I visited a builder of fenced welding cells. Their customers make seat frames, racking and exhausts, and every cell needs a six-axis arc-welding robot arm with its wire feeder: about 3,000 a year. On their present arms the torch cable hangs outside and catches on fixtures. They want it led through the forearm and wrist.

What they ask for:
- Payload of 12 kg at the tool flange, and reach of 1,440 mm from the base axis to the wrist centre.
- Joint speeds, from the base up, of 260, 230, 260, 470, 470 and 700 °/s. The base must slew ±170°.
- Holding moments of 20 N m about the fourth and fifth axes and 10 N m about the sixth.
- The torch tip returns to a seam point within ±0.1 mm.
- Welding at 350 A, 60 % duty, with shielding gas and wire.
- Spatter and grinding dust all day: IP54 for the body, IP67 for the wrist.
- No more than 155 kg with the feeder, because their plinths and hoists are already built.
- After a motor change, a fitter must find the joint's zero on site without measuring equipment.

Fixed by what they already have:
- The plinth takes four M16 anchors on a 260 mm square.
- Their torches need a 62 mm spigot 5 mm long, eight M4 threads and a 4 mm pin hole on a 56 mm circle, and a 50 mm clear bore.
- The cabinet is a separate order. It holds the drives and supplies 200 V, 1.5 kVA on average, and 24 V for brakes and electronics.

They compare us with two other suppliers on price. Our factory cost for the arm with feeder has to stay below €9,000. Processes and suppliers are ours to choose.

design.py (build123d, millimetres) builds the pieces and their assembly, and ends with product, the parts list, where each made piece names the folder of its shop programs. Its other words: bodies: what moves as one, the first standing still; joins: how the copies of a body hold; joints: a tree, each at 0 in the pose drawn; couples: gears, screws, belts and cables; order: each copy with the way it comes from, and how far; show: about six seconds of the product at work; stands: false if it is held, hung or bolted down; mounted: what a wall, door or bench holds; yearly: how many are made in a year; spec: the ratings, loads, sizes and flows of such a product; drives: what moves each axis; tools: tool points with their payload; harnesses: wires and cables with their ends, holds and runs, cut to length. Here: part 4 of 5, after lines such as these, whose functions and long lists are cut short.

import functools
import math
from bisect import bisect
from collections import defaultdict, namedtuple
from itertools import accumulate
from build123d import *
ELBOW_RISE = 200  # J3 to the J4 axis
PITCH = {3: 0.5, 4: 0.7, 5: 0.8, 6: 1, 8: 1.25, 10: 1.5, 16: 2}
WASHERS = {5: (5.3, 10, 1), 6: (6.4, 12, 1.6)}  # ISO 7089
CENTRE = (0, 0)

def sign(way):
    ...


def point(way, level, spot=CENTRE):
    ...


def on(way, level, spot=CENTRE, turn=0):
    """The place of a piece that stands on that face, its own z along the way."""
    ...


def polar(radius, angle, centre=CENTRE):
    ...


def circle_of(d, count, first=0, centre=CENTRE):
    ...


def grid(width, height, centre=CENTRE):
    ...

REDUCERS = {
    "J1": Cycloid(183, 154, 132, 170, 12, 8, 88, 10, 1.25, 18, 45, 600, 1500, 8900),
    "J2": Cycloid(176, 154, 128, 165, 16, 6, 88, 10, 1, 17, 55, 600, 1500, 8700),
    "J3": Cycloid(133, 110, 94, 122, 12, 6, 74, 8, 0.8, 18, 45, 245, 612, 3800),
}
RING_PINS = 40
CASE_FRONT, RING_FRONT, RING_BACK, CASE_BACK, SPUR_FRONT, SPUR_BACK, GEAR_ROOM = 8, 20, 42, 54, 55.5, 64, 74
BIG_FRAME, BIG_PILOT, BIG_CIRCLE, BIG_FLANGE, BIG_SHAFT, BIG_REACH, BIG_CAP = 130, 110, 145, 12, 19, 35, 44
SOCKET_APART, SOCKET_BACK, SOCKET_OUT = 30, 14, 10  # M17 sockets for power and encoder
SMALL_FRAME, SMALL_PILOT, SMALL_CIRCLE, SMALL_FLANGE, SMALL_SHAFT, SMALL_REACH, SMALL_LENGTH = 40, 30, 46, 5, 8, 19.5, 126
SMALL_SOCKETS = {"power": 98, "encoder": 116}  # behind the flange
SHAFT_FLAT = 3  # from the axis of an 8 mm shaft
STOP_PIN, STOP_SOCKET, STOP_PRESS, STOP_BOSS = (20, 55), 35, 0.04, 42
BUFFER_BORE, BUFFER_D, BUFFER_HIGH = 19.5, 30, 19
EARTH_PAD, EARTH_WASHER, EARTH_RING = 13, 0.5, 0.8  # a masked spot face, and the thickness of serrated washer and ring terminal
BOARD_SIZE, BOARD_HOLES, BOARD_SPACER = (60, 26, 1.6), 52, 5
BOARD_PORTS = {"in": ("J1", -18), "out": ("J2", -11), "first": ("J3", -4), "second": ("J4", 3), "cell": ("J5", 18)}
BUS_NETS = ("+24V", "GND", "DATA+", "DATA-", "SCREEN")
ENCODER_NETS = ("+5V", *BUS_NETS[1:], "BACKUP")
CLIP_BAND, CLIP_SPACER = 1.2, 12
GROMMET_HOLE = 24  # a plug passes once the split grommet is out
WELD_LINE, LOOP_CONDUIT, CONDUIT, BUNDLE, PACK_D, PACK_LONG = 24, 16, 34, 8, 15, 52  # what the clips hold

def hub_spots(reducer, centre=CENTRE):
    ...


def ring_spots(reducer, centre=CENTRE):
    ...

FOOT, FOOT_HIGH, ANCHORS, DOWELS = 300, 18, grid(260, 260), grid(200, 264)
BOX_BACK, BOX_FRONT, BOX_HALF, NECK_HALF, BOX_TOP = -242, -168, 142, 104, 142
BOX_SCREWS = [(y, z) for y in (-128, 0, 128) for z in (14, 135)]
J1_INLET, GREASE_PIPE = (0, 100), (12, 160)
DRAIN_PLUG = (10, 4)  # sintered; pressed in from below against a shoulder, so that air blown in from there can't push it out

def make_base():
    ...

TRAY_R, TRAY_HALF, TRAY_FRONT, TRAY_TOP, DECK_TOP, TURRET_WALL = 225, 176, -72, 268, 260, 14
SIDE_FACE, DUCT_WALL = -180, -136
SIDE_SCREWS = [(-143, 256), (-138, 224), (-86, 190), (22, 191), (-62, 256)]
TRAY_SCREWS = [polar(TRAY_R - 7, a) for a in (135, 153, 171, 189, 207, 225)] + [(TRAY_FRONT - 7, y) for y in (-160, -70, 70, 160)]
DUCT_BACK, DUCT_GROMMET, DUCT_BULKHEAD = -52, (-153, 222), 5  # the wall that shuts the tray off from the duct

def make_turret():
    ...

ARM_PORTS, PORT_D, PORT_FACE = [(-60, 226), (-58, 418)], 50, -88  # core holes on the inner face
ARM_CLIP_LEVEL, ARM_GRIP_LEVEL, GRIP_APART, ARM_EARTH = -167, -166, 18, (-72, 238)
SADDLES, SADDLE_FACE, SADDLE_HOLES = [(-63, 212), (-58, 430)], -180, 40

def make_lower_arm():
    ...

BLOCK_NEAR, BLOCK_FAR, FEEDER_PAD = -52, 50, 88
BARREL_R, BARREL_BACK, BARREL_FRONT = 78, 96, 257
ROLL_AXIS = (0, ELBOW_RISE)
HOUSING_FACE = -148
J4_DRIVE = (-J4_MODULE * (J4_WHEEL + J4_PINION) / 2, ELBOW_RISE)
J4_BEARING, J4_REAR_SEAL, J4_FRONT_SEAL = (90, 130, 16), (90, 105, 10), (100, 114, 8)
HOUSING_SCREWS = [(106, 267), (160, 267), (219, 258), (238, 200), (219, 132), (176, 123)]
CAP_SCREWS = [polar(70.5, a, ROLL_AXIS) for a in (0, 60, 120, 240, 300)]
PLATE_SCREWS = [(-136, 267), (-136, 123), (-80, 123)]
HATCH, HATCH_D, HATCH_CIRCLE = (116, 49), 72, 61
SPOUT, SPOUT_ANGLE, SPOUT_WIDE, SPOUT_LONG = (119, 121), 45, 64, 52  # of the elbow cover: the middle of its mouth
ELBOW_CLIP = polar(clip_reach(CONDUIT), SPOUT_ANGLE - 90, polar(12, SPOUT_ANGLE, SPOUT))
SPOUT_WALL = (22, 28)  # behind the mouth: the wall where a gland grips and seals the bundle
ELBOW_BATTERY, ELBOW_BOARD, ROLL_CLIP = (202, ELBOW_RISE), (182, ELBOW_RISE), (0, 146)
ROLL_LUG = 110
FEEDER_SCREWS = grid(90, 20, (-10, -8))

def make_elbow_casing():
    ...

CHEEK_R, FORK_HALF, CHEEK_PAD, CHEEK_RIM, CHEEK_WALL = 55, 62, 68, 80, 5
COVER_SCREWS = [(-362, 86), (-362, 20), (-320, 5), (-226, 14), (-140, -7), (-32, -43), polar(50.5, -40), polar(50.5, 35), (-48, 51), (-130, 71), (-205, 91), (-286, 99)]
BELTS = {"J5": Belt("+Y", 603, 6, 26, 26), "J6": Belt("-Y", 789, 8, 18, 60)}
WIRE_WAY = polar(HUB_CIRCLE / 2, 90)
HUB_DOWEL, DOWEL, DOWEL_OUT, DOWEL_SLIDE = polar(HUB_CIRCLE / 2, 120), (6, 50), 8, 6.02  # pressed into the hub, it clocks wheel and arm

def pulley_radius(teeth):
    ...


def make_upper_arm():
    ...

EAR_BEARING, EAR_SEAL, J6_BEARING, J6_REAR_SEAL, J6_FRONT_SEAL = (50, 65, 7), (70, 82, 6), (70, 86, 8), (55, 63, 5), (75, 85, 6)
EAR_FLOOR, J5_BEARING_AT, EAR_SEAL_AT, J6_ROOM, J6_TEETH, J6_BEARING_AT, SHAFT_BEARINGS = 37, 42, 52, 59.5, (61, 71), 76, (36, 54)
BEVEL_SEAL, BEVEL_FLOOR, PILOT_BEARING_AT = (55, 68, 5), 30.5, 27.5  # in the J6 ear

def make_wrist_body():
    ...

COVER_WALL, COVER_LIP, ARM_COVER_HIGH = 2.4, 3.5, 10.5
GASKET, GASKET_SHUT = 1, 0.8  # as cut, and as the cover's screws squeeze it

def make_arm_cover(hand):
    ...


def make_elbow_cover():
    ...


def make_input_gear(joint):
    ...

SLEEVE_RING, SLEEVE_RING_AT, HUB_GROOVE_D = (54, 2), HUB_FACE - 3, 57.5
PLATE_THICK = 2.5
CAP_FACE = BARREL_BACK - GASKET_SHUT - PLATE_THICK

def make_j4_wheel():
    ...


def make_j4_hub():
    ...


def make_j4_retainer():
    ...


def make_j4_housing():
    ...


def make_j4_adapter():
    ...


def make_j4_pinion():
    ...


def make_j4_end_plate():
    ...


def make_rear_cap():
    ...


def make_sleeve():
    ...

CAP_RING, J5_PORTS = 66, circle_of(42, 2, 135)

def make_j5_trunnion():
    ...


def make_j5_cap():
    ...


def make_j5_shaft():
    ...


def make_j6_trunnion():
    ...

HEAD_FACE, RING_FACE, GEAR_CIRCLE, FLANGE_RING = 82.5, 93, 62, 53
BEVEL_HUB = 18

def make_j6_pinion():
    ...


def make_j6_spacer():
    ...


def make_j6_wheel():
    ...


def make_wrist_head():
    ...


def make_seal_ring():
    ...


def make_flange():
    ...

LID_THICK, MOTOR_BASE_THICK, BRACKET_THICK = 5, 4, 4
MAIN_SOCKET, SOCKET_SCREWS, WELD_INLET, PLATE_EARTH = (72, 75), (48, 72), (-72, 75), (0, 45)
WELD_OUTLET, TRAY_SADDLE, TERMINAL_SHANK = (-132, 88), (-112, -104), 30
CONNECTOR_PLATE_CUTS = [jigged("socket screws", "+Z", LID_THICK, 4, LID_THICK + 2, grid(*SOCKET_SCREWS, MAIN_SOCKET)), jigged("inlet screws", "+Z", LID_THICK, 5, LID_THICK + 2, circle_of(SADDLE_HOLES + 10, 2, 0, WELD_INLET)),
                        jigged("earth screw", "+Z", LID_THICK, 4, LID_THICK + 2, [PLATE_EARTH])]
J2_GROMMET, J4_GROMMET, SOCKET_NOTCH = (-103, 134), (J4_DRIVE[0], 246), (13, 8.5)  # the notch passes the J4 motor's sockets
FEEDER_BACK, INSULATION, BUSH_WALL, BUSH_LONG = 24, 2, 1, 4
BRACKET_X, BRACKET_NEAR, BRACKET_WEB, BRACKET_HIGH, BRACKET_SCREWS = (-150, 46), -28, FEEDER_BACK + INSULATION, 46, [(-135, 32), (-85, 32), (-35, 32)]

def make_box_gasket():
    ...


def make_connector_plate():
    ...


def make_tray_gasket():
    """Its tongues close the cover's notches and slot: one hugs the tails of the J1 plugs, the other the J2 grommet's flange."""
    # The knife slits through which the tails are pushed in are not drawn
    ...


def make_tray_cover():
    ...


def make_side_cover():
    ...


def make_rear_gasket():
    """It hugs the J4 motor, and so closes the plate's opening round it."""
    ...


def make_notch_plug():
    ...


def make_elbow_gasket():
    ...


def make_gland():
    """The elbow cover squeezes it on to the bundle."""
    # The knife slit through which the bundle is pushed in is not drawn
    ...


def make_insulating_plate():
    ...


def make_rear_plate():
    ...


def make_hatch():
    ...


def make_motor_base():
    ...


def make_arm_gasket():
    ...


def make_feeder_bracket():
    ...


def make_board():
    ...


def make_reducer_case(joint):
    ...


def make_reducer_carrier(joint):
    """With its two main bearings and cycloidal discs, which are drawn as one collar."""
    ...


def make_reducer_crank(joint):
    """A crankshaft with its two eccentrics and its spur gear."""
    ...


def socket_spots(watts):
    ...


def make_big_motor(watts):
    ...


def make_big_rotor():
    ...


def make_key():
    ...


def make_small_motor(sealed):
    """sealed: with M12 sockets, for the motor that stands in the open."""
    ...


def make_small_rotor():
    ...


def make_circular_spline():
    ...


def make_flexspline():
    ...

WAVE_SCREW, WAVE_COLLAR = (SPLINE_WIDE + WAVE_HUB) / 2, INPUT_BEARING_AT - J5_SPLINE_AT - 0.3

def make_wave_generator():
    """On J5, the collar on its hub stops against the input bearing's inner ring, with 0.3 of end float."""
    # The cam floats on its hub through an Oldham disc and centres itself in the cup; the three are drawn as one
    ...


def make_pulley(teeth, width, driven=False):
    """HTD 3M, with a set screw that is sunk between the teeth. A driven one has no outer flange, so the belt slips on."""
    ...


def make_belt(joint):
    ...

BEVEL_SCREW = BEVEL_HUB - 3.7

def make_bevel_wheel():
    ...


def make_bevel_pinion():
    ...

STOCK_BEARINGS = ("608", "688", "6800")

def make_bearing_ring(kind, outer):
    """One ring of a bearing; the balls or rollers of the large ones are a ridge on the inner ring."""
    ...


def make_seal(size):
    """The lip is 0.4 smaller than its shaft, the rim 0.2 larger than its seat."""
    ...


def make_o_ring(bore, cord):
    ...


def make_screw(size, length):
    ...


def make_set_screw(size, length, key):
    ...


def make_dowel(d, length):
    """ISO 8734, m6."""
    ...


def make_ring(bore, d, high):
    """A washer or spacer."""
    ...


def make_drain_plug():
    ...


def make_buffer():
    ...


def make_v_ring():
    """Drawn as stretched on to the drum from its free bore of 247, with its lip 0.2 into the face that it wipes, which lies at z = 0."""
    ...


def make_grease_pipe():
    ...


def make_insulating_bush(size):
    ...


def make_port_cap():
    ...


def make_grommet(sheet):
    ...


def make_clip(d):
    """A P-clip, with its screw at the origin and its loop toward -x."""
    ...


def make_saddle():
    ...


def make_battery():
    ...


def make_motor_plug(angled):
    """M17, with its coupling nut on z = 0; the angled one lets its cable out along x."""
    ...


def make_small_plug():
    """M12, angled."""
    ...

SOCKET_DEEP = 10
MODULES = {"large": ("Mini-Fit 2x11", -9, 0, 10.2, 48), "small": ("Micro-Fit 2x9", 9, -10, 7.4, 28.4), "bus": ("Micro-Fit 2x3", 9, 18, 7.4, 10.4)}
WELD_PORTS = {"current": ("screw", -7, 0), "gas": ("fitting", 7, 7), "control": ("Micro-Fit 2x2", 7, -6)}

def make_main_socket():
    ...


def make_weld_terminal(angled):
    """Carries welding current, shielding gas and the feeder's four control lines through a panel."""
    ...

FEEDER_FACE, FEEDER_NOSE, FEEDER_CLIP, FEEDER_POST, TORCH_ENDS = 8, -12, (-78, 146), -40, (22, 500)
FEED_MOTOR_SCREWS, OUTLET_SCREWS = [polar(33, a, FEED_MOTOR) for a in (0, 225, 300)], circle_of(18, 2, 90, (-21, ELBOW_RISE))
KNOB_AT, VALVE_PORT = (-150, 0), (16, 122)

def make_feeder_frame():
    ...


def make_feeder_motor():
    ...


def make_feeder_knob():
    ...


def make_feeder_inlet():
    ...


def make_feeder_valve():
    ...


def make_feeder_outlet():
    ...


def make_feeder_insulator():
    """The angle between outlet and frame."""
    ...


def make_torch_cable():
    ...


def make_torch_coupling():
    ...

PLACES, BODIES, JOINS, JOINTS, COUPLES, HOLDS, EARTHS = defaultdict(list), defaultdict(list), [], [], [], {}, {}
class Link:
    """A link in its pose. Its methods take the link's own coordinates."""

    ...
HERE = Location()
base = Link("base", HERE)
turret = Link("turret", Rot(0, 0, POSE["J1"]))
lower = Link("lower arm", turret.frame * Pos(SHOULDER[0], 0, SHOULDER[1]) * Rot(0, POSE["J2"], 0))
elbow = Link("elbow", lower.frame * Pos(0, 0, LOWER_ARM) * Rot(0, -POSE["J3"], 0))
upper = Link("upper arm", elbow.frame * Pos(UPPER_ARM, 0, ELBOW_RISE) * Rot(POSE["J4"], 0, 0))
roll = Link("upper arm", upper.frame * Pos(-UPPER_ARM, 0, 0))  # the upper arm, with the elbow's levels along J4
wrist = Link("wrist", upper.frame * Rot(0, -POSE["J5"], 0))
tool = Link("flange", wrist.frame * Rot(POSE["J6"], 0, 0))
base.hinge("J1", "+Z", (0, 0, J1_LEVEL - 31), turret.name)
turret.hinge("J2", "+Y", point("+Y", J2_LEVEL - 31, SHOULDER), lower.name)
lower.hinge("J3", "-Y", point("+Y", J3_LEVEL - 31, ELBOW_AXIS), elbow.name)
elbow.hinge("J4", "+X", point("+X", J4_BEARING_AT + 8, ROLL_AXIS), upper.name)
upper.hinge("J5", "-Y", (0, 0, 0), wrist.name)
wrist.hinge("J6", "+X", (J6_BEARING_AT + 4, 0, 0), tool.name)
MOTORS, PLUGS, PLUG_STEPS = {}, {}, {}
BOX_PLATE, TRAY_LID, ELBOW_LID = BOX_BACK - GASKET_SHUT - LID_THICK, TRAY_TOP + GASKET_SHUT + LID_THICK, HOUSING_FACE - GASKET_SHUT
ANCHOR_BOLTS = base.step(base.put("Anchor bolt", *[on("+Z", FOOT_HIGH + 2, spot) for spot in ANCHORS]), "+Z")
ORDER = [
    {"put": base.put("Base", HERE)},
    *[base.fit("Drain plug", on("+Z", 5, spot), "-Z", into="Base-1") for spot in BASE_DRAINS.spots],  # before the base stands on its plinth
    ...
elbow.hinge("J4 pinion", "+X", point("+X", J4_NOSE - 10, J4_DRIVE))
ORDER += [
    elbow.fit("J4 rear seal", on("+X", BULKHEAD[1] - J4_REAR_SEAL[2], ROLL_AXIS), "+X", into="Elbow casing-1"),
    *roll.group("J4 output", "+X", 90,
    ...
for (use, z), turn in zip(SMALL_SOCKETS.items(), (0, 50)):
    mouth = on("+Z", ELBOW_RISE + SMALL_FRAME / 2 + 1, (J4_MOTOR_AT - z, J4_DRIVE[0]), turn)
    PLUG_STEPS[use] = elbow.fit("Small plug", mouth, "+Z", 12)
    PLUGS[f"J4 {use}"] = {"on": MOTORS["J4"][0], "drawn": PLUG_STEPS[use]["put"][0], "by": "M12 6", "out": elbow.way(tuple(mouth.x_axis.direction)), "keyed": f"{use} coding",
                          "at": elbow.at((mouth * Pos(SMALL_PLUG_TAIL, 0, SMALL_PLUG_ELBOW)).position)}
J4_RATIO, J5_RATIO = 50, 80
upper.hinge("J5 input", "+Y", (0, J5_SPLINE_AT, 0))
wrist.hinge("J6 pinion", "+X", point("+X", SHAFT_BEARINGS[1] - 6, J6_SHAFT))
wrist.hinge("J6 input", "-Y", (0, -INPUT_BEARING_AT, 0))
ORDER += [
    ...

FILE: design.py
    *elbow.clip("barrel", BUNDLE, "-X", ROLL_LUG, ROLL_CLIP, (0, 0, 1)),
    elbow.fit("Elbow gasket", on("-Y", HOUSING_FACE + (GASKET - GASKET_SHUT) / 2), "-Y"),
    *elbow.clip("spout", CONDUIT, "-Y", HOUSING_FACE, ELBOW_CLIP, (-1, 0, 1)),
    *elbow.board("-Y", HOUSING_FACE, ELBOW_BOARD, 90),
    *elbow.battery("-Y", HOUSING_FACE, ELBOW_BATTERY, (1, 0, 0)),
]

# Covers, after the harnesses
for joint, belt in BELTS.items():
    s = sign(belt.way)
    ORDER += [
        upper.fit("Arm gasket", on("-Y", s * (CHEEK_RIM + GASKET_SHUT / 2) + GASKET / 2), belt.way),
        upper.fit(f"{joint} belt cover", on(belt.way, s * (CHEEK_RIM + GASKET_SHUT)), belt.way),
        upper.screws(4, 10, belt.way, s * (CHEEK_RIM + GASKET_SHUT + COVER_LIP), COVER_SCREWS, kind="Cover screw"),
    ]
GLAND_AT = on("-Y", ELBOW_LID, SPOUT, SPOUT_ANGLE) * on("+X", SPOUT_WALL[0])
HOLDS["gland"] = {"by": "Gland-1", "at": elbow.at(point("-Y", HOUSING_FACE - CONDUIT / 2 - CLIP_BAND, polar(sum(SPOUT_WALL) / 2, SPOUT_ANGLE, SPOUT))),
                  "along": elbow.way(tuple(GLAND_AT.z_axis.direction))}
ORDER += [
    elbow.fit("Rear gasket", on("+X", BARREL_BACK - (GASKET + GASKET_SHUT) / 2), "-X", 80),
    elbow.fit("Rear plate", on("+X", CAP_FACE), "-X", 80),
    elbow.screws(4, 10, "-X", CAP_FACE, PLATE_SCREWS, kind="Cover screw"),
    elbow.fit("Notch plug", on("+X", CAP_FACE - 1, (J4_DRIVE[0], ELBOW_RISE + (SMALL_FRAME + SOCKET_NOTCH[1]) / 2)), "-X", 12),
    elbow.grommet(PLATE_THICK, on("+X", CAP_FACE, J4_GROMMET), "-X", "Rear plate-1"),
    # The sleeve goes in while its retaining compound is wet, and sets centred by the O-ring
    *elbow.group("sleeve", "-X", 200, {"put": elbow.put("Rear cap", on("+X", 0, ROLL_AXIS))}, elbow.fit("Sleeve", on("+X", 0, ROLL_AXIS), "+X")),
    elbow.screws(4, 16, "-X", CAP_FACE - 5, CAP_SCREWS),
    elbow.fit("Hatch", on("+Y", BLOCK_FAR + 1, HATCH), "+Y", 10),
    elbow.screws(4, 8, "+Y", BLOCK_FAR + 1 + PLATE_THICK, circle_of(HATCH_CIRCLE, 4, 45, HATCH)),
    elbow.grommet(PLATE_THICK, on("+Y", BLOCK_FAR + 1, HATCH), "+Y", "Hatch-1"),
    {"group": "J1 plugs", "steps": [{"put": turret.put("Tray gasket", on("+Z", TRAY_TOP - (GASKET - GASKET_SHUT) / 2))}, turret.step(PLUG_STEPS["J1"]["put"], "+Z")]},
    *[step | {"put": ["@J1 plugs"]} if name == "J1" else step for name, step in PLUG_STEPS.items()],
    elbow.fit("Gland", GLAND_AT, "-Y"),
    elbow.fit("Elbow cover", on("-Y", ELBOW_LID), "-Y"),
    elbow.screws(4, 10, "-Y", ELBOW_LID - COVER_LIP, HOUSING_SCREWS, kind="Cover screw"),
    base.fit("Box gasket", on("+X", BOX_BACK - (GASKET + GASKET_SHUT) / 2), "-X"),
    *base.group("connector plate", "-X", 40,
                {"put": base.put("Connector plate", on("+X", BOX_PLATE))},
                *base.earth("plate earth", "+X", BOX_PLATE + LID_THICK, PLATE_EARTH, "+Y"),
                base.fit("Main socket", on("-X", BOX_PLATE, MAIN_SOCKET), "-X"),
                base.screws(4, 8, "-X", BOX_PLATE - 4, grid(*SOCKET_SCREWS, MAIN_SOCKET)),
                base.fit("Welding inlet", on("-X", BOX_PLATE, WELD_INLET), "-X"),
                base.screws(5, 8, "-X", BOX_PLATE - 3, CONNECTOR_PLATE_CUTS[1].spots)),
    base.screws(5, 12, "-X", BOX_PLATE, BOX_SCREWS, kind="Cover screw"),
    base.grommet(LID_THICK, on("+X", BOX_PLATE, J1_INLET), "-X", "Connector plate-1"),
    turret.grommet(DUCT_BULKHEAD, on("-X", DUCT_BACK, DUCT_GROMMET), "+X", "Turret-1"),
    {"put": turret.put("Tray cover", on("+Z", TRAY_LID - LID_THICK)), "path": [[0, 0, 1], [40 * v for v in turret.way("-X")], [0, 0, 30]]},
    turret.fit("Serrated washer M5", on("+Z", TRAY_LID, TRAY_SCREWS[-1]), "+Z", 10),  # earths the cover
    turret.screws(5, 12, "+Z", TRAY_LID + EARTH_WASHER, TRAY_SCREWS[-1:], kind="Cover screw"),
    turret.screws(5, 12, "+Z", TRAY_LID, TRAY_SCREWS[:-1], kind="Cover screw"),
    turret.grommet(LID_THICK, on("-Z", TRAY_LID, J2_GROMMET), "+Z", "Tray cover-1"),
    turret.fit("Welding outlet", on("+Z", TRAY_LID, WELD_OUTLET), "+Z"),
    turret.screws(5, 8, "+Z", TRAY_LID + 3, circle_of(SADDLE_HOLES + 10, 2, 0, WELD_OUTLET)),
    turret.fit("Side cover", on("-Y", SIDE_FACE), "-Y"),
    turret.screws(5, 12, "-Y", SIDE_FACE - PLATE_THICK, SIDE_SCREWS, kind="Cover screw"),
    *[lower.fit("Port cap", on("+Y", PORT_FACE, spot), "+Y", 20, into="Lower arm-1") for spot in ARM_PORTS],
    # Welding equipment
    elbow.fit("Feeder bracket", on("+Z", FEEDER_PAD), "+Z", 20),
    elbow.screws(6, 14, "+Z", FEEDER_PAD + BRACKET_THICK, FEEDER_SCREWS),
    *elbow.group("feeder", "-X", 480,
                 {"put": elbow.put("Feeder frame", HERE)},
                 *[elbow.fit(f"Feeder {part}", HERE, way) for part, way in (("motor", "+Y"), ("knob", "+Z"), ("inlet", "-X"), ("valve", "-X"), ("insulator", "-Y"), ("outlet", "-Y"))],
                 elbow.screws(5, 25, "-Y", FEEDER_FACE, FEED_MOTOR_SCREWS),
                 *elbow.insulated_screws(5, 30, "-Y", -FEEDER_FACE, OUTLET_SCREWS),
                 elbow.step(elbow.put("Torch cable", on("+X", 0, ROLL_AXIS)) + elbow.put("Torch coupling", on("+X", 0, ROLL_AXIS)), "+X")),
    elbow.fit("Insulating plate", on("-Y", BRACKET_WEB, (0, FEEDER_PAD)), "-X", 160),
    *elbow.insulated_screws(6, 20, "+Y", BRACKET_WEB + BRACKET_THICK, [(x, z + FEEDER_PAD) for x, z in BRACKET_SCREWS]),
    *turret.saddle("weld lid", "+Z", TRAY_LID, TRAY_SADDLE, 8),
    *lower.saddle("weld low", "-Y", SADDLE_FACE, SADDLES[0]),
    *lower.saddle("weld high", "-Y", SADDLE_FACE, SADDLES[1]),
    *elbow.clip("weld feeder", WELD_LINE, "-Y", FEEDER_POST, FEEDER_CLIP, (-1, 0, 1)),
]
# Retaining compound holds the sleeve, and the spacer that takes the bevel wheel's thrust; sealant holds the notch plug
JOINS += [["Sleeve-1", "Rear cap-1", "glue"], ["J6 spacer-1", "Wrist body-1", "glue"], ["Notch plug-1", "Rear plate-1", "glue"]]
# Both rings of each ear bearing are set with retaining compound, so the wrist body ties the cheeks together and they share its side load
JOINS += [[f"Bearing 6810 inner ring-{k + 1}", f"{joint} trunnion-1", "glue"] for k, joint in enumerate(BELTS)]
for shaft, kind, rings in (("J4 pinion-1", "6806", (1, 2)), ("J6 pinion-1", "6800", (1, 2)), ("Bevel pinion-1", "608", (1,))):
    JOINS += [[f"Bearing {kind} inner ring-{k}", shaft, "press"] for k in rings]

# ---------------------------------------------------------------- wiring
# The servo amplifiers, brake outputs and stop circuit are in the controller's cabinet; every rail enters at the base.
#   U, V, W, PE   200 V, one amplifier a motor: J1 and J3 3.8 A (11 peak), J2 6.9 A (17), J4 to J6 1.6 A (5.6)
#   BRAKE         24 V, one output a brake: J1 to J3 0.45 A, J4 to J6 0.25 A; the stop circuit cuts these and the amplifiers
#   +24V          0.18 A along the screened serial bus to the boards in turret, elbow and upper arm; 0.08 V is lost on the way
#   +5V           made on each board for its two encoders, 0.24 A
#   SCREEN        the screens' drain wires, joined through the boards to each encoder's case and earthed in the cabinet
#   BACKUP        3.6 V from the cell at each board, for its two encoders
#   WELD, FEED    from the welding source: 350 A at 60 % duty (270 A without end), 24 V 3.3 A for the feeder's motor, 24 V 0.3 A for its gas valve
PHASES = {"J1": ("AWG20", 3.8, 0.45), "J2": ("AWG18", 6.9, 0.45), "J3": ("AWG20", 3.8, 0.45)} | dict.fromkeys(("J4", "J5", "J6"), ("AWG24", 1.6, 0.25))
BOARDS = {turret.name: "Encoder board-1", upper.name: "Encoder board-2", elbow.name: "Encoder board-3"}


def motor_wires(joint, start, first, end, last=1):
    """Three phases, earth and the brake's pair, from those pins onward."""
    size, amps, brake = PHASES[joint]
    cores = [(f"{joint} U", size, "red", amps), (f"{joint} V", size, "white", amps), (f"{joint} W", size, "blue", amps), ("PE", size, "green-yellow", 0),
             (f"{joint} BRAKE+", "AWG24", "orange", brake), (f"{joint} BRAKE-", "AWG24", "black", brake)]
    return [[net, f"{start}.{first + k}", f"{end}.{last + k}", f"{gauge} PTFE flex 600 V {colour}", load] for k, (net, gauge, colour, load) in enumerate(cores)]


def encoder_cable(start, end, nets, amps):
    """Its fifth conductor is the screen's drain wire."""
    colours, loads = ("red", "black", "blue", "white", "grey", "orange"), (amps, amps, 0.02, 0.02, 0, 0.001)
    return {"kind": f"{len(nets)}x{0.22 if nets is BUS_NETS else 0.08} screened twisted-pair robot cable", "d": 3.6 if nets is BUS_NETS else 3.4, "from": start, "to": end,
            "cores": [[net, str(k + 1), str(k + 1), colours[k], loads[k]] for k, net in enumerate(nets)]}


def port(link, name):
    return {"board": BOARDS[link.name], "ref": BOARD_PORTS[name][0], "keyed": "numbered sleeve"}


def end(link, copy, by, place, out, row=None, **more):
    return {"on": copy, "by": by, "at": link.at(*place), "out": link.way(out), **({"row": link.way(row)} if row else {}), **more}


def inline(out, mate):
    return {"body": elbow.name, "by": "Micro-Fit 2x6", "at": elbow.at(*WRIST_PAIR), "out": elbow.way(out), "row": elbow.way("+X"), "mates": mate}


def fork(link, place, along):
    return {"at": link.at(*place), "along": link.way(along)}


def led(link, *places):
    return [link.at(*place) for place in places]


def held(*names):
    return {name: HOLDS[name] for name in names}


def rolling_loop(side):
    """Round the J1 pedestal on the base's floor, up, and back under the turret."""
    return led(base, *[(*polar(120, side * angle), z) for angle, z in ((120, 24), (85, 24), (50, 26), (22, 50), (10, 110), (22, 170), (50, 198), (85, 202), (120, 202), (148, 198))])


def sleeved(*via, cover="sleeve"):
    return {"via": list(via), "cover": cover}


TO_J2 = led(turret, (-128, 60, 232), (-104, 118, 236), (*J2_GROMMET, 258), (*J2_GROMMET, 290), (-60, 150, 330), (20, 170, 370))
TO_J3 = led(elbow, (152, -144, 150), (148, -116, 141), (147, -50, 140), (147, -28, 118), (138, -20, 70), (HATCH[0], 15, HATCH[1]), (HATCH[0], 62, HATCH[1]), (134, 100, 42), (160, 92, 15))
TO_J4 = led(elbow, (135, -125, 240), (115, -99, 246), (88, -97.5, 246))
WRIST_PAIR, SPATTER_SLEEVE = (114, -110, 160), f"sleeve {CONDUIT - 1}"
MAIN_HARNESS = {
    "name": "Main",
    "after": "V-ring-1",
    "ends": {name: end(base, "Main socket-1", by, (BOX_PLATE + SOCKET_DEEP, MAIN_SOCKET[0] + y, MAIN_SOCKET[1] - z), "+X", "+Z") for name, (by, y, z, _, _) in MODULES.items()}
    | {f"{joint} power": PLUGS[f"{joint} power"] for joint in ("J1", "J2")} | EARTHS
    | {f"{joint} power": PLUGS[f"{joint} power"] | {"fitted_in_place": True} for joint in ("J3", "J4")}  # crimped on the bench; the shells go on after threading
    | {"turret in": port(turret, "in"), "turret out": port(turret, "out"), "elbow in": port(elbow, "in"), "wrist": inline("-Y", "Wrist.main")},
    "holds": held("base", "tray", "duct grip", "duct", "arm low", "low grip", "high grip", "arm high", "spout", "gland")
    | {"box": fork(base, (-178, 42, 52), (2, -1.5, -1)), "deck": fork(turret, (-135, -10, 208), (-0.25, -1, 0.5)), "elbow": fork(elbow, (146, -162, 158), (0.1, 0.3, 1))},
    "runs": [
        *[[name, 80, "box"] for name in MODULES],
        ["box", 80, "base earth"],
        ["box", 90, "plate earth"],
        ["box", 100, *led(base, (-135, 26, 32)), "base"],
        sleeved("base", 760, *rolling_loop(1), "tray", cover="conduit 12"),
        ["tray", 38, "deck"],
        ["deck", 75, "J1 power"],
        sleeved("deck", 470, *led(turret, (-140, -18, 236), (-136, 15, 244)), *TO_J2, "J2 power"),
        ["deck", 170, *led(turret, (-146, -44, 236), (-170, -34, 246)), "turret in"],
        ["deck", 165, *led(turret, (-144, -40, 240), (-168, -28, 252)), "turret out"],
        sleeved("deck", 250, *led(turret, (-140, -70, 222), (-115, -132, 222), (DUCT_BACK - 16, *DUCT_GROMMET), (DUCT_BACK + 8, *DUCT_GROMMET)), "duct grip"),
        sleeved("duct grip", 35, "duct"),
        sleeved("duct", 515, *led(turret, (55, -158, 276), (115, -162, 323), (150, -165, 389), (141, -165, 456), (93, -160, 527)), *led(lower, (-54, -146, 170)), "arm low", cover=SPATTER_SLEEVE),
        sleeved("arm low", GRIP_APART, "low grip", 158, "high grip", GRIP_APART, "arm high"),
        ["low grip", 52, *led(lower, (-68, -158, 266)), "arm earth"],
        sleeved("arm high", 411, *led(lower, (-52, -148, 475), (-28, -166, 540), (15, -172, 620), (80, -168, 698)), "spout", cover=SPATTER_SLEEVE),
        sleeved("spout", 13, "gland", 22.5, "elbow"),
        ["elbow", 70, *led(elbow, (140, -146, 172), (124, -132, 164)), "wrist"],
        ["elbow", 85, *led(elbow, (146, -168, 186), (164, -184, 190)), "elbow in"],
        sleeved("elbow", 450, *TO_J3, "J3 power"),
        sleeved("elbow", 166, *TO_J4, "J4 power"),
    ],
    "wires": [*motor_wires("J1", "large", 1, "J1 power"), *motor_wires("J2", "large", 7, "J2 power"), *motor_wires("J3", "large", 13, "J3 power"),
              *motor_wires("J4", "small", 1, "J4 power"), *motor_wires("J5", "small", 7, "wrist"), *motor_wires("J6", "small", 13, "wrist", 7),
              *[["PE", f"large.{19 + k}", f"{name}.1", "AWG16 PTFE flex green-yellow"] for k, name in enumerate(EARTHS)]],
    "cables": [encoder_cable("bus", "turret in", BUS_NETS, 0.18), encoder_cable("turret out", "elbow in", BUS_NETS, 0.12)],
}
ROLL_LOOP = led(elbow, *[(x, *polar(r, angle, ROLL_AXIS)) for x, r, angle in (
    (105, 45, 305), (105, 45, 340), (107, 45, 375), (120, 45, 408), (145, 45, 420), (170, 45, 408), (181, 44, 375), (182, 43, 335), (182, 42, 295), (182, 40, 255), (183, 36, 215))])
WRIST_HARNESS = {
    "name": "Wrist",
    "after": "@elbow pack",
    "ends": {f"{joint} power": PLUGS[f"{joint} power"] for joint in BELTS}
    | {"main": inline("+Y", "Main.wrist"), "elbow out": port(elbow, "out"), "arm in": port(upper, "in")},
    "holds": held("barrel", "wheel") | {"side": fork(elbow, (110, -70, 158), "+Y"), "motors": fork(upper, (-306, 0, 37), "+X")},
    "runs": [
        ["main", 34, "side"],
        ["elbow out", 170, *led(elbow, (150, -178, 186), (134, -140, 172), (128, -100, 166)), "side"],
        ["side", 73, "barrel"],
        sleeved("barrel", 350, *ROLL_LOOP, "wheel", cover=f"sleeve {BUNDLE - 1}"),
        ["wheel", 195, *led(roll, (180, *polar(38, 130)), (186, *polar(38, 98)), (204, *WIRE_WAY), (284, *WIRE_WAY)), "motors"],
        ["motors", 65, *led(upper, (-284, 14, 50)), "J6 power"],
        ["motors", 140, *led(upper, (-255, -14, 37), (-218, -28, 40), (-208, -30, 54)), "J5 power"],
        ["motors", 125, *led(upper, (-255, -20, 37), (-226, -22, 44)), "arm in"],
    ],
    "wires": [*motor_wires("J5", "main", 1, "J5 power"), *motor_wires("J6", "main", 7, "J6 power")],
    "cables": [encoder_cable("elbow out", "arm in", BUS_NETS, 0.06)],
}
HARNESSES = [MAIN_HARNESS, WRIST_HARNESS]
for joint, link, socket, length, way in (
    ("J1", turret, "first", 130, led(turret, (-160, 0, 232), (-120, 4, 222))),
    ("J2", turret, "second", 420, [*led(turret, (-166, 20, 232)), *TO_J2]),
    ("J3", elbow, "first", 525, [*led(elbow, (156, -180, 190), (146, -150, 170)), *TO_J3]),
    ("J4", elbow, "second", 215, [*led(elbow, (156, -180, 210), (140, -155, 226)), *TO_J4]),
    ("J5", upper, "first", 70, led(upper, (-196, -26, 62))),
    ("J6", upper, "second", 185, led(upper, (-204, -18, 76), (-235, -16, 91), (-275, 0, 91), (-282, 28, 76))),
):
    HARNESSES.append({"name": f"{joint} encoder lead", "after": "@elbow pack", "ends": {"board": port(link, socket), "motor": PLUGS[f"{joint} encoder"]},
                      "runs": [["board", length, *way, "motor"]], "cables": [encoder_cable("board", "motor", ENCODER_NETS, 0.12)]})
for k, (link, side, length) in enumerate(((turret, -1, 70), (upper, 1, 120), (elbow, -1, 50))):
    pack = Link(link.name, PLACES["Battery"][k])
    HARNESSES.append({"name": f"Battery lead, {link.name}", "after": "@elbow pack",
                      "ends": {"board": port(link, "cell"), "pack": end(pack, f"Battery-{k + 1}", "lead", (0, 0, side * PACK_LONG / 2), (0, 0, side), "+X", pitch=2)},
                      "runs": [["pack", length, "board"]], "wires": [["CELL", "pack.1", "board.1", "AWG26 red", 0.001], ["GND", "pack.2", "board.2", "AWG26 black", 0.001]]})
WELD_SLEEVE = f"sleeve {WELD_LINE - 1}"  # its bore takes a welding cable of 17 beside the hose of 6


def welding_lines(name, after, ends, holds, runs):
    """Current, gas and the feeder's control lines in one sleeve."""
    control = (("FEED+", "red", 3.3), ("FEED-", "black", 3.3), ("GAS+", "blue", 0.3), ("GAS-", "white", 0.3))
    return {"name": name, "after": after, "ends": ends, "holds": holds, "runs": runs,
            "wires": [["WELD", "current in.1", "current out.1", "80 mm2 flex silicone black", 270],
                      *[[net, f"control in.{k + 1}", f"control out.{k + 1}", f"AWG20 PTFE flex {colour}", amps] for k, (net, colour, amps) in enumerate(control)]],
            "cables": [{"kind": "black PU gas hose", "d": 6, "from": "gas in", "to": "gas out"}]}


def tails(side, *lengths):
    return [sleeved(f"{use} {side}", length, side, cover="shrink") for use, length in zip(WELD_PORTS, lengths)]


def welding_ends(side, link, copy, way, level, centre):
    return {f"{use} {side}": end(link, copy, by, point(way, level, (centre[0] + u, centre[1] + v)), way) for use, (by, u, v) in WELD_PORTS.items()}


HARNESSES += [
    welding_lines(
        "Base welding lines", "V-ring-1",
        welding_ends("in", base, "Welding inlet-1", "+X", BOX_PLATE + 8, WELD_INLET) | welding_ends("out", turret, "Welding outlet-1", "-Z", TRAY_LID - 8, WELD_OUTLET),
        held("weld base", "weld tray") | {"in": fork(base, (-192, -56, 66), (1, 0.7, -0.4)), "out": fork(turret, (-122, 62, 216), (-0.2, 1, 0.5))},
        [*tails("in", 53, 54, 43), *tails("out", 61, 63, 50),
         ["in", 110, *led(base, (-144, -30, 42)), "weld base"],
         sleeved("weld base", 785, *rolling_loop(-1), "weld tray", cover=WELD_SLEEVE),
         ["weld tray", 97, "out"]]),
    welding_lines(
        "Arm welding lines", HOLDS["weld feeder"]["by"],
        welding_ends("in", turret, "Welding outlet-1", "-Y", WELD_OUTLET[1] - 18, (WELD_OUTLET[0], TRAY_LID + 20))
        | {"current out": end(elbow, "Feeder outlet-1", "screw", (4, -16, ELBOW_RISE), "-Y"), "gas out": end(elbow, "Feeder frame-1", "fitting", (-24, FEEDER_FACE, 164), "-Y"),
           "control out": end(elbow, "Feeder frame-1", "Micro-Fit 2x2", (-26, FEEDER_FACE, 146), "-Y")},
        held("weld lid", "weld low", "weld high", "weld feeder") | {"in": fork(turret, (-132, 20, TRAY_LID + 18), "-Y"), "out": fork(elbow, (-56, -65, 186), (1, -0.5, 0.5))},
        [*tails("in", 49, 52, 45), *tails("out", 86, 88, 90),
         sleeved("in", 129, "weld lid", cover=WELD_SLEEVE),
         sleeved("weld lid", 640, *led(turret, (-105, -165, 284), (-70, -208, 268), (-5, -216, 243), (64, -210, 295), (86, -202, 399), (64, -196, 499)), "weld low", cover=WELD_SLEEVE),
         sleeved("weld low", 219, "weld high", cover=WELD_SLEEVE),
         sleeved("weld high", 555, *led(elbow, (-58, -215, -125), (-55, -245, -45), (-80, -195, 25), (-100, -95, 60)), "weld feeder", cover=WELD_SLEEVE),
         sleeved("weld feeder", 47, "out", cover=WELD_SLEEVE)]),
]


# ---------------------------------------------------------------- list of pieces
BLUE = "#1a5cc4 paint"


def made(name, material, finish):
    return {name: {"folder": name.lower().replace(" ", "_"), "material": material, "finish": finish}}


def bought(name, what, material, finish, grams, threads=None, **more):
    return {name: {"bought": what, "material": material, "finish": finish, "grams": grams, **({"threads": threads} if threads else {}), **more}}


def threads(size, way, start, end, spots=(CENTRE,), male=False, pitch=None):
    return [{"male": male, "d": size, "pitch": pitch or PITCH[size], "from": list(point(way, start, spot)), "to": list(point(way, end, spot))} for spot in spots]


PIECES = made("Base", "ductile iron", BLUE) | made("Encoder board", "FR4", "green plastic")
for names, material, finish in (
    (("Turret", "Lower arm", "Elbow casing", "Upper arm", "Wrist body"), "aluminium A356", BLUE),
    (("J5 belt cover", "J6 belt cover", "Elbow cover"), "aluminium A380", BLUE),
    (("J1 input gear", "J2 input gear", "J3 input gear", "J6 pinion"), "case-hardening steel 16MnCr5", "steel"),
    (("J4 wheel", "J4 pinion", "J4 hub", "J5 shaft", "J5 trunnion", "J6 trunnion", "J6 wheel", "Flange"), "alloy steel 42CrMo4", "steel"),
    (("J4 housing", "J4 adapter", "J5 cap", "J6 spacer", "Seal ring"), "aluminium 6061-T6", "aluminium"),
    (("J4 retainer", "Rear cap", "Wrist head"), "aluminium 6061-T6", BLUE),
    (("Connector plate", "Tray cover", "Side cover", "Rear plate", "Hatch"), "steel DC01", BLUE),
    (("Arm gasket", "Box gasket", "Tray gasket", "Elbow gasket", "Rear gasket", "Gland", "Notch plug"), "rubber NBR", "black rubber"),
    (("Insulating plate",), "PC", "black plastic"),
    (("Motor base", "Feeder bracket", "Sleeve"), "mild steel S235", "zinc steel"),
    (("J4 end plate",), "spring steel", "steel"),
):
    for name in names:
        PIECES |= made(name, material, finish)
for joint, r in REDUCERS.items():
    what = f"two-stage cycloidal reducer {r.flange} mm, {RING_PINS * r.wheel // r.pinion} to 1, {r.rated} N m, with main bearings and lip seal"
    PIECES |= bought(f"{joint} reducer case", what, "alloy steel", "blackened steel", 0.36 * r.grams, threads(6, "+Z", -RING_BACK, -RING_FRONT, ring_spots(r)) if joint == "J2" else None)
    PIECES |= bought(f"{joint} reducer carrier", what, "alloy steel", "steel", 0.52 * r.grams, threads(r.hub_screw, "+Z", 0, -19, hub_spots(r)))
    PIECES |= bought(f"{joint} reducer crank", what, "alloy steel", "steel", 0.04 * r.grams)
    PIECES[f"{joint} case O-ring"] = {"bought": f"ORING {r.body - 3.5}x2"}
    PIECES[f"{joint} carrier O-ring"] = {"bought": f"ORING {r.carrier - 8}x2"}
for watts, torque, grams in ((450, 2.86, 6900), (850, 5.39, 8600)):
    what = f"AC servo motor 200 V {watts} W, {torque} N m, 5000 rpm at most, 130 frame, shaft {BIG_SHAFT} x {BIG_REACH}, with 24 V spring brake, absolute encoder and shaft seal"
    PIECES |= bought(f"Motor {watts} W", what, "steel", "#2e2a27 paint", grams - 1500, threads(17, "-X", -BIG_FRAME / 2, 1 - BIG_FRAME / 2 - SOCKET_OUT, socket_spots(watts), True, 1))
    PIECES |= bought(f"Rotor {watts} W", what, "steel", "steel", 1500, threads(5, "+Z", -BIG_REACH, 12 - BIG_REACH))
what = "AC servo motor 200 V 150 W, 0.477 N m, 7000 rpm at most, 40 frame, short flatted shaft, with 24 V spring brake, absolute encoder and shaft seal"
PIECES |= bought("Motor 150 W", what, "steel", "#1e1e22 paint", 680) | bought("Rotor 150 W", what, "steel", "steel", 120)
what += ", IP67 sockets"
PIECES |= bought("Motor 150 W sealed", what, "steel", "#1e1e22 paint", 700, threads(12, "+X", SMALL_FRAME / 2, SMALL_FRAME / 2 + 8, [(0, z) for z in SMALL_SOCKETS.values()], True, 1))
PIECES |= bought("Rotor 150 W sealed", what, "steel", "steel", 120)
for joint, ratio, torque in (("J4", J4_RATIO, 16), ("J5", J5_RATIO, 22)):
    what = f"strain wave reducer, cup component set 17, {ratio} to 1, {torque} N m, with Oldham hub"
    PIECES |= bought(f"{joint} circular spline", what, "cast iron", "grey steel", 75) | bought(f"{joint} flexspline", what, "alloy steel", "bright steel", 30)
    PIECES |= bought(f"{joint} wave generator", what, "bearing steel", "bright steel", 45, threads(3, "+X", 4, 9.4, [(0, WAVE_SCREW)]))
for joint, belt in BELTS.items():
    PIECES |= bought(f"{joint} belt", f"timing belt round-tooth 3 mm, {belt.width} wide, endless, {belt.length} long", "rubber", "black rubber", 0.0022 * belt.width * belt.length, flexible=True)
    for role, teeth, flanges in (("motor", belt.small, "two flanges"), ("driven", belt.large, "one flange")):
        PIECES |= bought(f"{joint} {role} pulley", f"timing pulley HTD 3M, {teeth} teeth, {belt.width} mm belt, D bore 8, hubless, {flanges}", "aluminium 6061", "aluminium",
                         round(0.019 * teeth**2), threads(3, "+X", SHAFT_FLAT, pulley_radius(teeth) - 0.4))
what = "lapped bevel gear pair, module 1, 15 and 30 teeth, hardened"
PIECES |= bought("Bevel wheel", what, "alloy steel", "steel", 22, threads(3, "+X", SHAFT_FLAT, 8, [(0, BEVEL_SCREW)])) | bought("Bevel pinion", what, "alloy steel", "steel", 15)
for kind, what, grams in (("685", "ball bearing 685, 5 x 11 x 5", 2), ("6810", "thin section bearing 50 x 65 x 7, radial, sealed, clearance C3, 6.1 kN", 52),
                          ("6806", "thin section bearing 30 x 42 x 7, radial, 4.5 kN", 24),
                          ("J4", "crossed roller bearing 90 x 130 x 16, 45 kN", 750), ("J6", "crossed roller bearing 70 x 86 x 8, 9.8 kN", 100)):
    for ring in ("outer", "inner"):
        PIECES |= bought(f"Bearing {kind} {ring} ring", what, "bearing steel", "ground steel", grams / 2)
# The 608 and 688 bearings are of the sealed kind (2RS) and keep the grease off the belts; listed by their size only
PIECES |= {f"Bearing {kind} {ring} ring": {"bought": f"BEARING {kind}"} for kind in STOCK_BEARINGS for ring in ("outer", "inner")}
for name, size in (("J4 rear", J4_REAR_SEAL), ("J4 front", J4_FRONT_SEAL), ("J5", EAR_SEAL), ("Bevel room", BEVEL_SEAL), ("J6 rear", J6_REAR_SEAL), ("J6 front", J6_FRONT_SEAL)):
    PIECES |= bought(f"{name} seal", "rotary shaft seal {} x {} x {}, type A, nbr".format(*size), "rubber", "black rubber", round(0.0017 * (size[1] ** 2 - size[0] ** 2) * size[2]))
for name in PLACES:
    if name.startswith("Set screw"):
        PIECES[name] = {"bought": f"ISO4026 {name.split()[-1]}"}
    elif "crew M" in name:
        PIECES[name] = {"bought": f"ISO4762 {name.split()[-1]} 12.9"} | ({"finish": BLUE} if name.startswith("Cover") or name.endswith("M6x60") else {})
    elif name.startswith("Clip") and name[-1].isdigit():
        PIECES |= bought(name, f"P-clip {name[5:]} mm, band 10 wide, nylon, M4", "PA6", "black plastic", 2)
    elif name.startswith("Grommet"):
        PIECES |= bought(name, f"split rubber grommet, hole {GROMMET_HOLE}, panel {name[8:]}", "rubber", "black rubber", 4)
FEEDER = "four-roll wire feeder for robots, 24 V 80 W, with gas valve and insulated wire path"

for piece in (
    {"Anchor washer": {"bought": "ISO7089 M16", "material": "steel", "finish": "brass"}},
    {"Cap O-ring": {"bought": f"ORING {CAP_RING}x1.5"}, "Flange O-ring": {"bought": f"ORING {FLANGE_RING}x1.5"}},
    {"Sleeve O-ring": {"bought": "ORING {}x{}".format(*SLEEVE_RING)}},
    bought("Hub dowel", "hardened dowel pin {} m6 x {}, steel, ISO 8734".format(*DOWEL), "steel", "ground steel", 11),
    bought("Thrust sleeve", "ground spacer sleeve 10.05 x 11.5 x 18", "steel C45", "steel", 5),
    {"Motor O-ring": {"bought": "ORING 115x2"}, "Wrist motor O-ring": {"bought": "ORING 33x1.5"}},
    # The anchors are M16 x 50; the 30 mm that lie in the floor are not drawn
    bought("Anchor bolt", "floor anchor bolt M16, class 12.9, drawn down to the floor", "alloy steel", "blackened steel", 110, threads(16, "+Z", 0, -FOOT_HIGH - 2, male=True)),
    bought("Key", "parallel key DIN6885 B 6 x 6 x 18", "steel C45", "steel", 5),
    bought("Grease plug", "sealed screw plug M10, hexagon socket 5", "mild steel S235", "blackened steel", 4, threads(10, "+Z", 0, -8, male=True)),
    bought("Grease pipe", "grease extension pipe {} x {}, M10 male, M6 female".format(*GREASE_PIPE), "mild steel S235", "zinc steel", 120,
           threads(10, "+Z", 0, -10, male=True) + threads(6, "+Z", GREASE_PIPE[1], GREASE_PIPE[1] - 8)),
    bought("Stop pin", "hardened dowel pin {} m6 x {}, steel, ISO 8734".format(*STOP_PIN), "steel", "ground steel", 135),
    bought("Buffer", f"urethane buffer sleeve {BUFFER_BORE} x {BUFFER_D} x {BUFFER_HIGH}, 90 Shore A", "rubber", "black rubber", 9),
    bought("V-ring", "V-ring axial seal VL-275, for shafts of 265 to 290, nbr", "rubber", "black rubber", 35),
    bought("Drain plug", "sintered bronze filter plug {} x {}, 40 micron, for pressing in".format(*DRAIN_PLUG), "bronze", "brass", 2),
    *[bought(f"Serrated washer M{size}", f"serrated lock washer DIN 6798 A, M{size}, zinc-plated", "spring steel", "zinc steel", 0.2) for size in (4, 5)],
    *[bought(f"Insulating bush M{size}", f"insulating shoulder bush M{size}, glass-filled nylon", "PA6-GF30", "black plastic", 0.4) for size in WASHERS],
    {f"Washer M{size}": {"bought": f"ISO7089 M{size}"} for size in WASHERS},
    bought("Port cap", "push-in rubber hole plug 50", "rubber", "#1a5cc4 plastic", 6),
    bought("Board spacer", "spacer sleeve 3.2 x 6 x 5, nylon", "PA6", "white plastic", 0.2),
    bought("Clip spacer", "spacer sleeve 4.3 x 7 x 12, aluminium", "aluminium 6061", "aluminium", 1),
    bought("Saddle", f"two-hole saddle clamp {WELD_LINE} mm, zinc-plated", "mild steel S235", "zinc steel", 25),
    bought("Battery", "lithium battery pack ER14505, 3.6 V 2.4 Ah, primary, with fuse and lead", "steel", "#5a3c8c plastic", 20),
    bought("Angled plug", "M17 motor plug, 6 pins, angled, 630 V 14 A", "zinc", "nickel", 70, threads(17, "+Z", 0, SOCKET_OUT - 2, pitch=1)),
    bought("Straight plug", "M17 motor plug, 6 pins, straight, 630 V 14 A", "zinc", "black plastic", 55, threads(17, "+Z", 0, SOCKET_OUT - 2, pitch=1)),
    bought("Small plug", "M12 motor plug, 6 pins, angled, 630 V 8 A", "PA6", "black plastic", 18, threads(12, "+Z", 0, 7, pitch=1)),
    bought("Wrist grease plug", "sealed screw plug M6, hexagon socket 3", "mild steel S235", "blackened steel", 1, threads(6, "+Z", 0, -5, male=True)),
    bought("Main socket", "heavy-duty modular panel socket, 46 contacts, 400 V 10 A", "aluminium", "grey paint", 220),
    bought("Welding inlet", "panel socket for welding current, gas and feeder control, 350 A", "PA6-GF30", "black plastic", 140),
    bought("Welding outlet", "angled bulkhead for welding current, gas and feeder control, 350 A", "PA6-GF30", "#3a3d48 plastic", 180),
    bought("Feeder frame", FEEDER, "aluminium", "aluminium", 1300,
           threads(6, "+Y", FEEDER_BACK, FEEDER_BACK - 14, [(x, z + FEEDER_PAD) for x, z in BRACKET_SCREWS]) + threads(4, "+Y", FEEDER_POST, FEEDER_POST + 9, [FEEDER_CLIP])
           + threads(5, "+Y", FEEDER_FACE, FEEDER_FACE + 12, OUTLET_SCREWS) + threads(8, "+Z", 250, 268, [KNOB_AT], True)
           + threads(12, "+X", -160, -150, [ROLL_AXIS], pitch=1) + threads(10, "+X", -178, -168, [VALVE_PORT], pitch=1)),
    bought("Feeder motor", FEEDER, "steel", "#2a2a30 paint", 1700, threads(5, "+Y", FEEDER_BACK, FEEDER_BACK + 12, FEED_MOTOR_SCREWS)),
    bought("Feeder knob", FEEDER, "PA6", "#3a3d58 plastic", 15, threads(8, "+Z", 256, 272, [KNOB_AT])),
    bought("Feeder inlet", FEEDER, "PA6", "#3a3d58 plastic", 10, threads(12, "+X", -160, -152, [ROLL_AXIS], True, 1)),
    bought("Feeder valve", FEEDER, "brass", "#4a4448 plastic", 130, threads(10, "+X", -178, -170, [VALVE_PORT], True, 1)),
    bought("Feeder insulator", FEEDER, "PA6-GF30", "black plastic", 3),
    bought("Feeder outlet", FEEDER, "brass", "brass", 240, threads(16, "+X", TORCH_ENDS[0], TORCH_ENDS[0] - 16, [ROLL_AXIS], pitch=1.5)),
    # No torch is fitted: its cable ends at the coupling between the cheeks, and is drawn stiff
    bought("Torch cable", "through-arm torch cable, 350 A", "rubber CR", "black rubber", 620, threads(16, "+Z", TORCH_ENDS[0], TORCH_ENDS[0] - 12, male=True, pitch=1.5)),
    bought("Torch coupling", "through-arm torch cable, 350 A", "brass", "grey steel", 80),
):
    PIECES |= piece

# Continuous and peak torque at each joint: no more than the motor gives through its gearing, nor than the gearing bears.
# At full reach with 12 kg, J2 carries about 530 N m. Its motor gives 5.39 x 129.4 x 0.85 = 593 without end, and its reducer is rated 600.
TORQUES = {"J1": (225, 700), "J2": (590, 1500), "J3": (225, 612), "J4": (24, 52), "J5": (22, 43), "J6": (12, 22)}


def copies(piece, shape):
    return [place * shape for place in PLACES[piece]]


if __name__ == "__main__":
    assembly = Compound(children=[
        *copies("Anchor bolt", make_screw(16, FOOT_HIGH + 2)),  # Anchor bolt
        *copies("Base", make_base()),  # Base
        *copies("Anchor washer", make_ring(17, 30, 3)),  # Anchor washer
        *copies("Stop pin", make_dowel(*STOP_PIN)),  # Stop pin
        *copies("Grease pipe", make_grease_pipe()),  # Grease pipe
        *copies("V-ring", make_v_ring()),  # V-ring
        *copies("Drain plug", make_drain_plug()),  # Drain plug
        *copies("Serrated washer M4", make_ring(4.3, 8, EARTH_WASHER)),  # Serrated washer M4
        *copies("Serrated washer M5", make_ring(5.3, 10, EARTH_WASHER)),  # Serrated washer M5
        *copies("Buffer", make_buffer()),  # Buffer
        *copies("Grease plug", make_set_screw(10, 8, 5)),  # Grease plug
        *copies("Clip 16", make_clip(16)),  # Clip 16
        *copies("Clip 24", make_clip(WELD_LINE)),  # Clip 24
        *copies("J1 reducer case", make_reducer_case("J1")),  # J1 reducer case
        *copies("J1 reducer carrier", make_reducer_carrier("J1")),  # J1 reducer carrier
        *copies("J1 reducer crank", make_reducer_crank("J1")),  # J1 reducer crank
        *copies("J1 case O-ring", make_o_ring(REDUCERS["J1"].body - 3.5, 2)),  # J1 case O-ring
        *copies("J1 carrier O-ring", make_o_ring(REDUCERS["J1"].carrier - 8, 2)),  # J1 carrier O-ring
        *copies("Turret", make_turret()),  # Turret
        *copies("Motor 450 W", make_big_motor(450)),  # Motor 450 W
        *copies("Rotor 450 W", make_big_rotor()),  # Rotor 450 W
        *copies("Angled plug", make_motor_plug(angled=True)),  # Angled plug
        *copies("Motor O-ring", make_o_ring(115, 2)),  # Motor O-ring
        *copies("Key", make_key()),  # Key
        *copies("J1 input gear", make_input_gear("J1")),  # J1 input gear
        *copies("Clip 34", make_clip(34)),  # Clip 34
        *copies("Board spacer", make_ring(3.2, 6, BOARD_SPACER)),  # Board spacer
        *copies("Encoder board", make_board()),  # Encoder board
        *copies("Clip 15", make_clip(15)),  # Clip 15
        *copies("Battery", make_battery()),  # Battery
        *copies("J2 reducer case", make_reducer_case("J2")),  # J2 reducer case
        *copies("J2 reducer carrier", make_reducer_carrier("J2")),  # J2 reducer carrier
        *copies("J2 reducer crank", make_reducer_crank("J2")),  # J2 reducer crank
        *copies("J2 case O-ring", make_o_ring(REDUCERS["J2"].body - 3.5, 2)),  # J2 case O-ring
        *copies("J2 carrier O-ring", make_o_ring(REDUCERS["J2"].carrier - 8, 2)),  # J2 carrier O-ring
        *copies("Motor 850 W", make_big_motor(850)),  # Motor 850 W
        *copies("Rotor 850 W", make_big_rotor()),  # Rotor 850 W
        *copies("J2 input gear", make_input_gear("J2")),  # J2 input gear
        *copies("Lower arm", make_lower_arm()),  # Lower arm
        *copies("J3 reducer case", make_reducer_case("J3")),  # J3 reducer case
        *copies("J3 reducer carrier", make_reducer_carrier("J3")),  # J3 reducer carrier
        *copies("J3 reducer crank", make_reducer_crank("J3")),  # J3 reducer crank
        *copies("J3 case O-ring", make_o_ring(REDUCERS["J3"].body - 3.5, 2)),  # J3 case O-ring
        *copies("J3 carrier O-ring", make_o_ring(REDUCERS["J3"].carrier - 8, 2)),  # J3 carrier O-ring
        *copies("Elbow casing", make_elbow_casing()),  # Elbow casing
        *copies("Straight plug", make_motor_plug(angled=False)),  # Straight plug
        *copies("J3 input gear", make_input_gear("J3")),  # J3 input gear
        *copies("J4 rear seal", make_seal(J4_REAR_SEAL)),  # J4 rear seal
        *copies("J4 wheel", make_j4_wheel()),  # J4 wheel
        *copies("Clip spacer", make_ring(4.3, 7, CLIP_SPACER)),  # Clip spacer
        *copies("Clip 8", make_clip(BUNDLE)),  # Clip 8
        *copies("Bearing J4 outer ring", make_bearing_ring("J4", outer=True)),  # Bearing J4 outer ring
        *copies("Bearing J4 inner ring", make_bearing_ring("J4", outer=False)),  # Bearing J4 inner ring
        *copies("J4 retainer", make_j4_retainer()),  # J4 retainer
        *copies("J4 front seal", make_seal(J4_FRONT_SEAL)),  # J4 front seal
        *copies("J4 hub", make_j4_hub()),  # J4 hub
        *copies("Sleeve O-ring", make_o_ring(*SLEEVE_RING)),  # Sleeve O-ring
        *copies("J4 housing", make_j4_housing()),  # J4 housing
        *copies("Hub dowel", make_dowel(*DOWEL)),  # Hub dowel
        *copies("Bearing 6806 outer ring", make_bearing_ring("6806", outer=True)),  # Bearing 6806 outer ring
        *copies("Bearing 6806 inner ring", make_bearing_ring("6806", outer=False)),  # Bearing 6806 inner ring
        *copies("J4 pinion", make_j4_pinion()),  # J4 pinion
        *copies("J4 end plate", make_j4_end_plate()),  # J4 end plate
        *copies("J4 flexspline", make_flexspline()),  # J4 flexspline
        *copies("J4 circular spline", make_circular_spline()),  # J4 circular spline
        *copies("J4 adapter", make_j4_adapter()),  # J4 adapter
        *copies("Motor 150 W sealed", make_small_motor(sealed=True)),  # Motor 150 W sealed
        *copies("Rotor 150 W sealed", make_small_rotor()),  # Rotor 150 W sealed
        *copies("Wrist motor O-ring", make_o_ring(33, 1.5)),  # Wrist motor O-ring
        *copies("J4 wave generator", make_wave_generator()),  # J4 wave generator
        *copies("Wrist grease plug", make_set_screw(6, 5, 3)),  # Wrist grease plug
        *copies("Small plug", make_small_plug()),  # Small plug
        *copies("Upper arm", make_upper_arm()),  # Upper arm
        *copies("Wrist body", make_wrist_body()),  # Wrist body
        *copies("Thrust sleeve", make_ring(10.05, 11.5, SHAFT_BEARINGS[0] - BEVEL_HUB)),  # Thrust sleeve
        *copies("Bearing 6800 outer ring", make_bearing_ring("6800", outer=True)),  # Bearing 6800 outer ring
        *copies("Bearing 6800 inner ring", make_bearing_ring("6800", outer=False)),  # Bearing 6800 inner ring
        *copies("J6 spacer", make_j6_spacer()),  # J6 spacer
        *copies("Bevel wheel", make_bevel_wheel()),  # Bevel wheel
        *copies("J6 pinion", make_j6_pinion()),  # J6 pinion
        *copies("J6 rear seal", make_seal(J6_REAR_SEAL)),  # J6 rear seal
        *copies("Wrist head", make_wrist_head()),  # Wrist head
        *copies("Bearing J6 outer ring", make_bearing_ring("J6", outer=True)),  # Bearing J6 outer ring
        *copies("Bearing J6 inner ring", make_bearing_ring("J6", outer=False)),  # Bearing J6 inner ring
        *copies("Seal ring", make_seal_ring()),  # Seal ring
        *copies("J6 front seal", make_seal(J6_FRONT_SEAL)),  # J6 front seal
        *copies("Flange", make_flange()),  # Flange
        *copies("Flange O-ring", make_o_ring(FLANGE_RING, 1.5)),  # Flange O-ring
        *copies("J6 wheel", make_j6_wheel()),  # J6 wheel
        *copies("Bearing 685 outer ring", make_bearing_ring("685", outer=True)),  # Bearing 685 outer ring
        *copies("Bearing 685 inner ring", make_bearing_ring("685", outer=False)),  # Bearing 685 inner ring
        *copies("Bearing 6810 outer ring", make_bearing_ring("6810", outer=True)),  # Bearing 6810 outer ring
        *copies("Bearing 6810 inner ring", make_bearing_ring("6810", outer=False)),  # Bearing 6810 inner ring
        *copies("J5 seal", make_seal(EAR_SEAL)),  # J5 seal
        *copies("J5 trunnion", make_j5_trunnion()),  # J5 trunnion
        *copies("J5 flexspline", make_flexspline()),  # J5 flexspline
        *copies("J5 circular spline", make_circular_spline()),  # J5 circular spline
        *copies("J5 shaft", make_j5_shaft()),  # J5 shaft
        *copies("J5 wave generator", make_wave_generator()),  # J5 wave generator
        *copies("Cap O-ring", make_o_ring(CAP_RING, 1.5)),  # Cap O-ring
        *copies("J5 cap", make_j5_cap()),  # J5 cap
        *copies("Bearing 688 outer ring", make_bearing_ring("688", outer=True)),  # Bearing 688 outer ring
        *copies("Bearing 688 inner ring", make_bearing_ring("688", outer=False)),  # Bearing 688 inner ring
        *copies("J6 trunnion", make_j6_trunnion()),  # J6 trunnion
        *copies("Bevel room seal", make_seal(BEVEL_SEAL)),  # Bevel room seal
        *copies("Bearing 608 outer ring", make_bearing_ring("608", outer=True)),  # Bearing 608 outer ring
        *copies("Bearing 608 inner ring", make_bearing_ring("608", outer=False)),  # Bearing 608 inner ring
        *copies("Bevel pinion", make_bevel_pinion()),  # Bevel pinion
        *copies("J5 motor pulley", make_pulley(BELTS["J5"].small, BELTS["J5"].width)),  # J5 motor pulley
        *copies("J5 driven pulley", make_pulley(BELTS["J5"].large, BELTS["J5"].width, driven=True)),  # J5 driven pulley
        *copies("Motor base", make_motor_base()),  # Motor base
        *copies("Motor 150 W", make_small_motor(sealed=False)),  # Motor 150 W
        *copies("Rotor 150 W", make_small_rotor()),  # Rotor 150 W
        *copies("J5 belt", make_belt("J5")),  # J5 belt
        *copies("J6 motor pulley", make_pulley(BELTS["J6"].small, BELTS["J6"].width)),  # J6 motor pulley
        *copies("J6 driven pulley", make_pulley(BELTS["J6"].large, BELTS["J6"].width, driven=True)),  # J6 driven pulley
        *copies("J6 belt", make_belt("J6")),  # J6 belt
        *copies("Arm gasket", make_arm_gasket()),  # Arm gasket
        *copies("J5 belt cover", make_arm_cover(-1)),  # J5 belt cover
        *copies("J6 belt cover", make_arm_cover(1)),  # J6 belt cover
        *copies("Rear gasket", make_rear_gasket()),  # Rear gasket
        *copies("Elbow gasket", make_elbow_gasket()),  # Elbow gasket
        *copies("Notch plug", make_notch_plug()),  # Notch plug
        *copies("Gland", make_gland()),  # Gland
        *copies("Tray gasket", make_tray_gasket()),  # Tray gasket
        *copies("Rear plate", make_rear_plate()),  # Rear plate
        *copies("Grommet 2.5", make_grommet(2.5)),  # Grommet 2.5
        *copies("Rear cap", make_rear_cap()),  # Rear cap
        *copies("Sleeve", make_sleeve()),  # Sleeve
        *copies("Hatch", make_hatch()),  # Hatch
        *copies("Elbow cover", make_elbow_cover()),  # Elbow cover
        *copies("Box gasket", make_box_gasket()),  # Box gasket
        *copies("Connector plate", make_connector_plate()),  # Connector plate
        *copies("Main socket", make_main_socket()),  # Main socket
        *copies("Welding inlet", make_weld_terminal(angled=False)),  # Welding inlet
        *copies("Tray cover", make_tray_cover()),  # Tray cover
        *copies("Grommet 5", make_grommet(5)),  # Grommet 5
        *copies("Welding outlet", make_weld_terminal(angled=True)),  # Welding outlet
        *copies("Side cover", make_side_cover()),  # Side cover
        *copies("Port cap", make_port_cap()),  # Port cap
        *copies("Feeder bracket", make_feeder_bracket()),  # Feeder bracket
        *copies("Feeder frame", make_feeder_frame()),  # Feeder frame
        *copies("Feeder motor", make_feeder_motor()),  # Feeder motor
        *copies("Feeder knob", make_feeder_knob()),  # Feeder knob
        *copies("Feeder inlet", make_feeder_inlet()),  # Feeder inlet
        *copies("Feeder valve", make_feeder_valve()),  # Feeder valve
        *copies("Insulating plate", make_insulating_plate()),  # Insulating plate
        *copies("Insulating bush M5", make_insulating_bush(5)),  # Insulating bush M5
        *copies("Insulating bush M6", make_insulating_bush(6)),  # Insulating bush M6
        *copies("Washer M5", make_ring(*WASHERS[5])),  # Washer M5
        *copies("Washer M6", make_ring(*WASHERS[6])),  # Washer M6
        *copies("Feeder insulator", make_feeder_insulator()),  # Feeder insulator
        *copies("Feeder outlet", make_feeder_outlet()),  # Feeder outlet
        *copies("Torch cable", make_torch_cable()),  # Torch cable
        *copies("Torch coupling", make_torch_coupling()),  # Torch coupling
        *copies("Saddle", make_saddle()),  # Saddle
        *copies("Screw M4x8", make_screw(4, 8)),  # Screw M4x8
        *copies("Earth screw M4x6", make_screw(4, 6)),  # Earth screw M4x6
        *copies("Screw M5x30", make_screw(5, 30)),  # Screw M5x30
        *copies("Screw M6x20", make_screw(6, 20)),  # Screw M6x20
        *copies("Screw M8x35", make_screw(8, 35)),  # Screw M8x35
        *copies("Screw M10x30", make_screw(10, 30)),  # Screw M10x30
        *copies("Screw M5x70", make_screw(5, 70)),  # Screw M5x70
        *copies("Screw M8x25", make_screw(8, 25)),  # Screw M8x25
        *copies("Screw M3x12", make_screw(3, 12)),  # Screw M3x12
        *copies("Screw M6x60", make_screw(6, 60)),  # Screw M6x60
        *copies("Screw M6x35", make_screw(6, 35)),  # Screw M6x35
        *copies("Screw M8x30", make_screw(8, 30)),  # Screw M8x30
        *copies("Screw M4x20", make_screw(4, 20)),  # Screw M4x20
        *copies("Screw M5x16", make_screw(5, 16)),  # Screw M5x16
        *copies("Screw M5x35", make_screw(5, 35)),  # Screw M5x35
        *copies("Screw M5x14", make_screw(5, 14)),  # Screw M5x14
        *copies("Set screw M6x10", make_set_screw(6, 10, 3)),  # Set screw M6x10
        *copies("Screw M4x10", make_screw(4, 10)),  # Screw M4x10
        *copies("Set screw M3x5", make_set_screw(3, 5, 1.5)),  # Set screw M3x5
        *copies("Screw M4x12", make_screw(4, 12)),  # Screw M4x12
        *copies("Screw M5x25", make_screw(5, 25)),  # Screw M5x25
        *copies("Set screw M3x3", make_set_screw(3, 3, 1.5)),  # Set screw M3x3
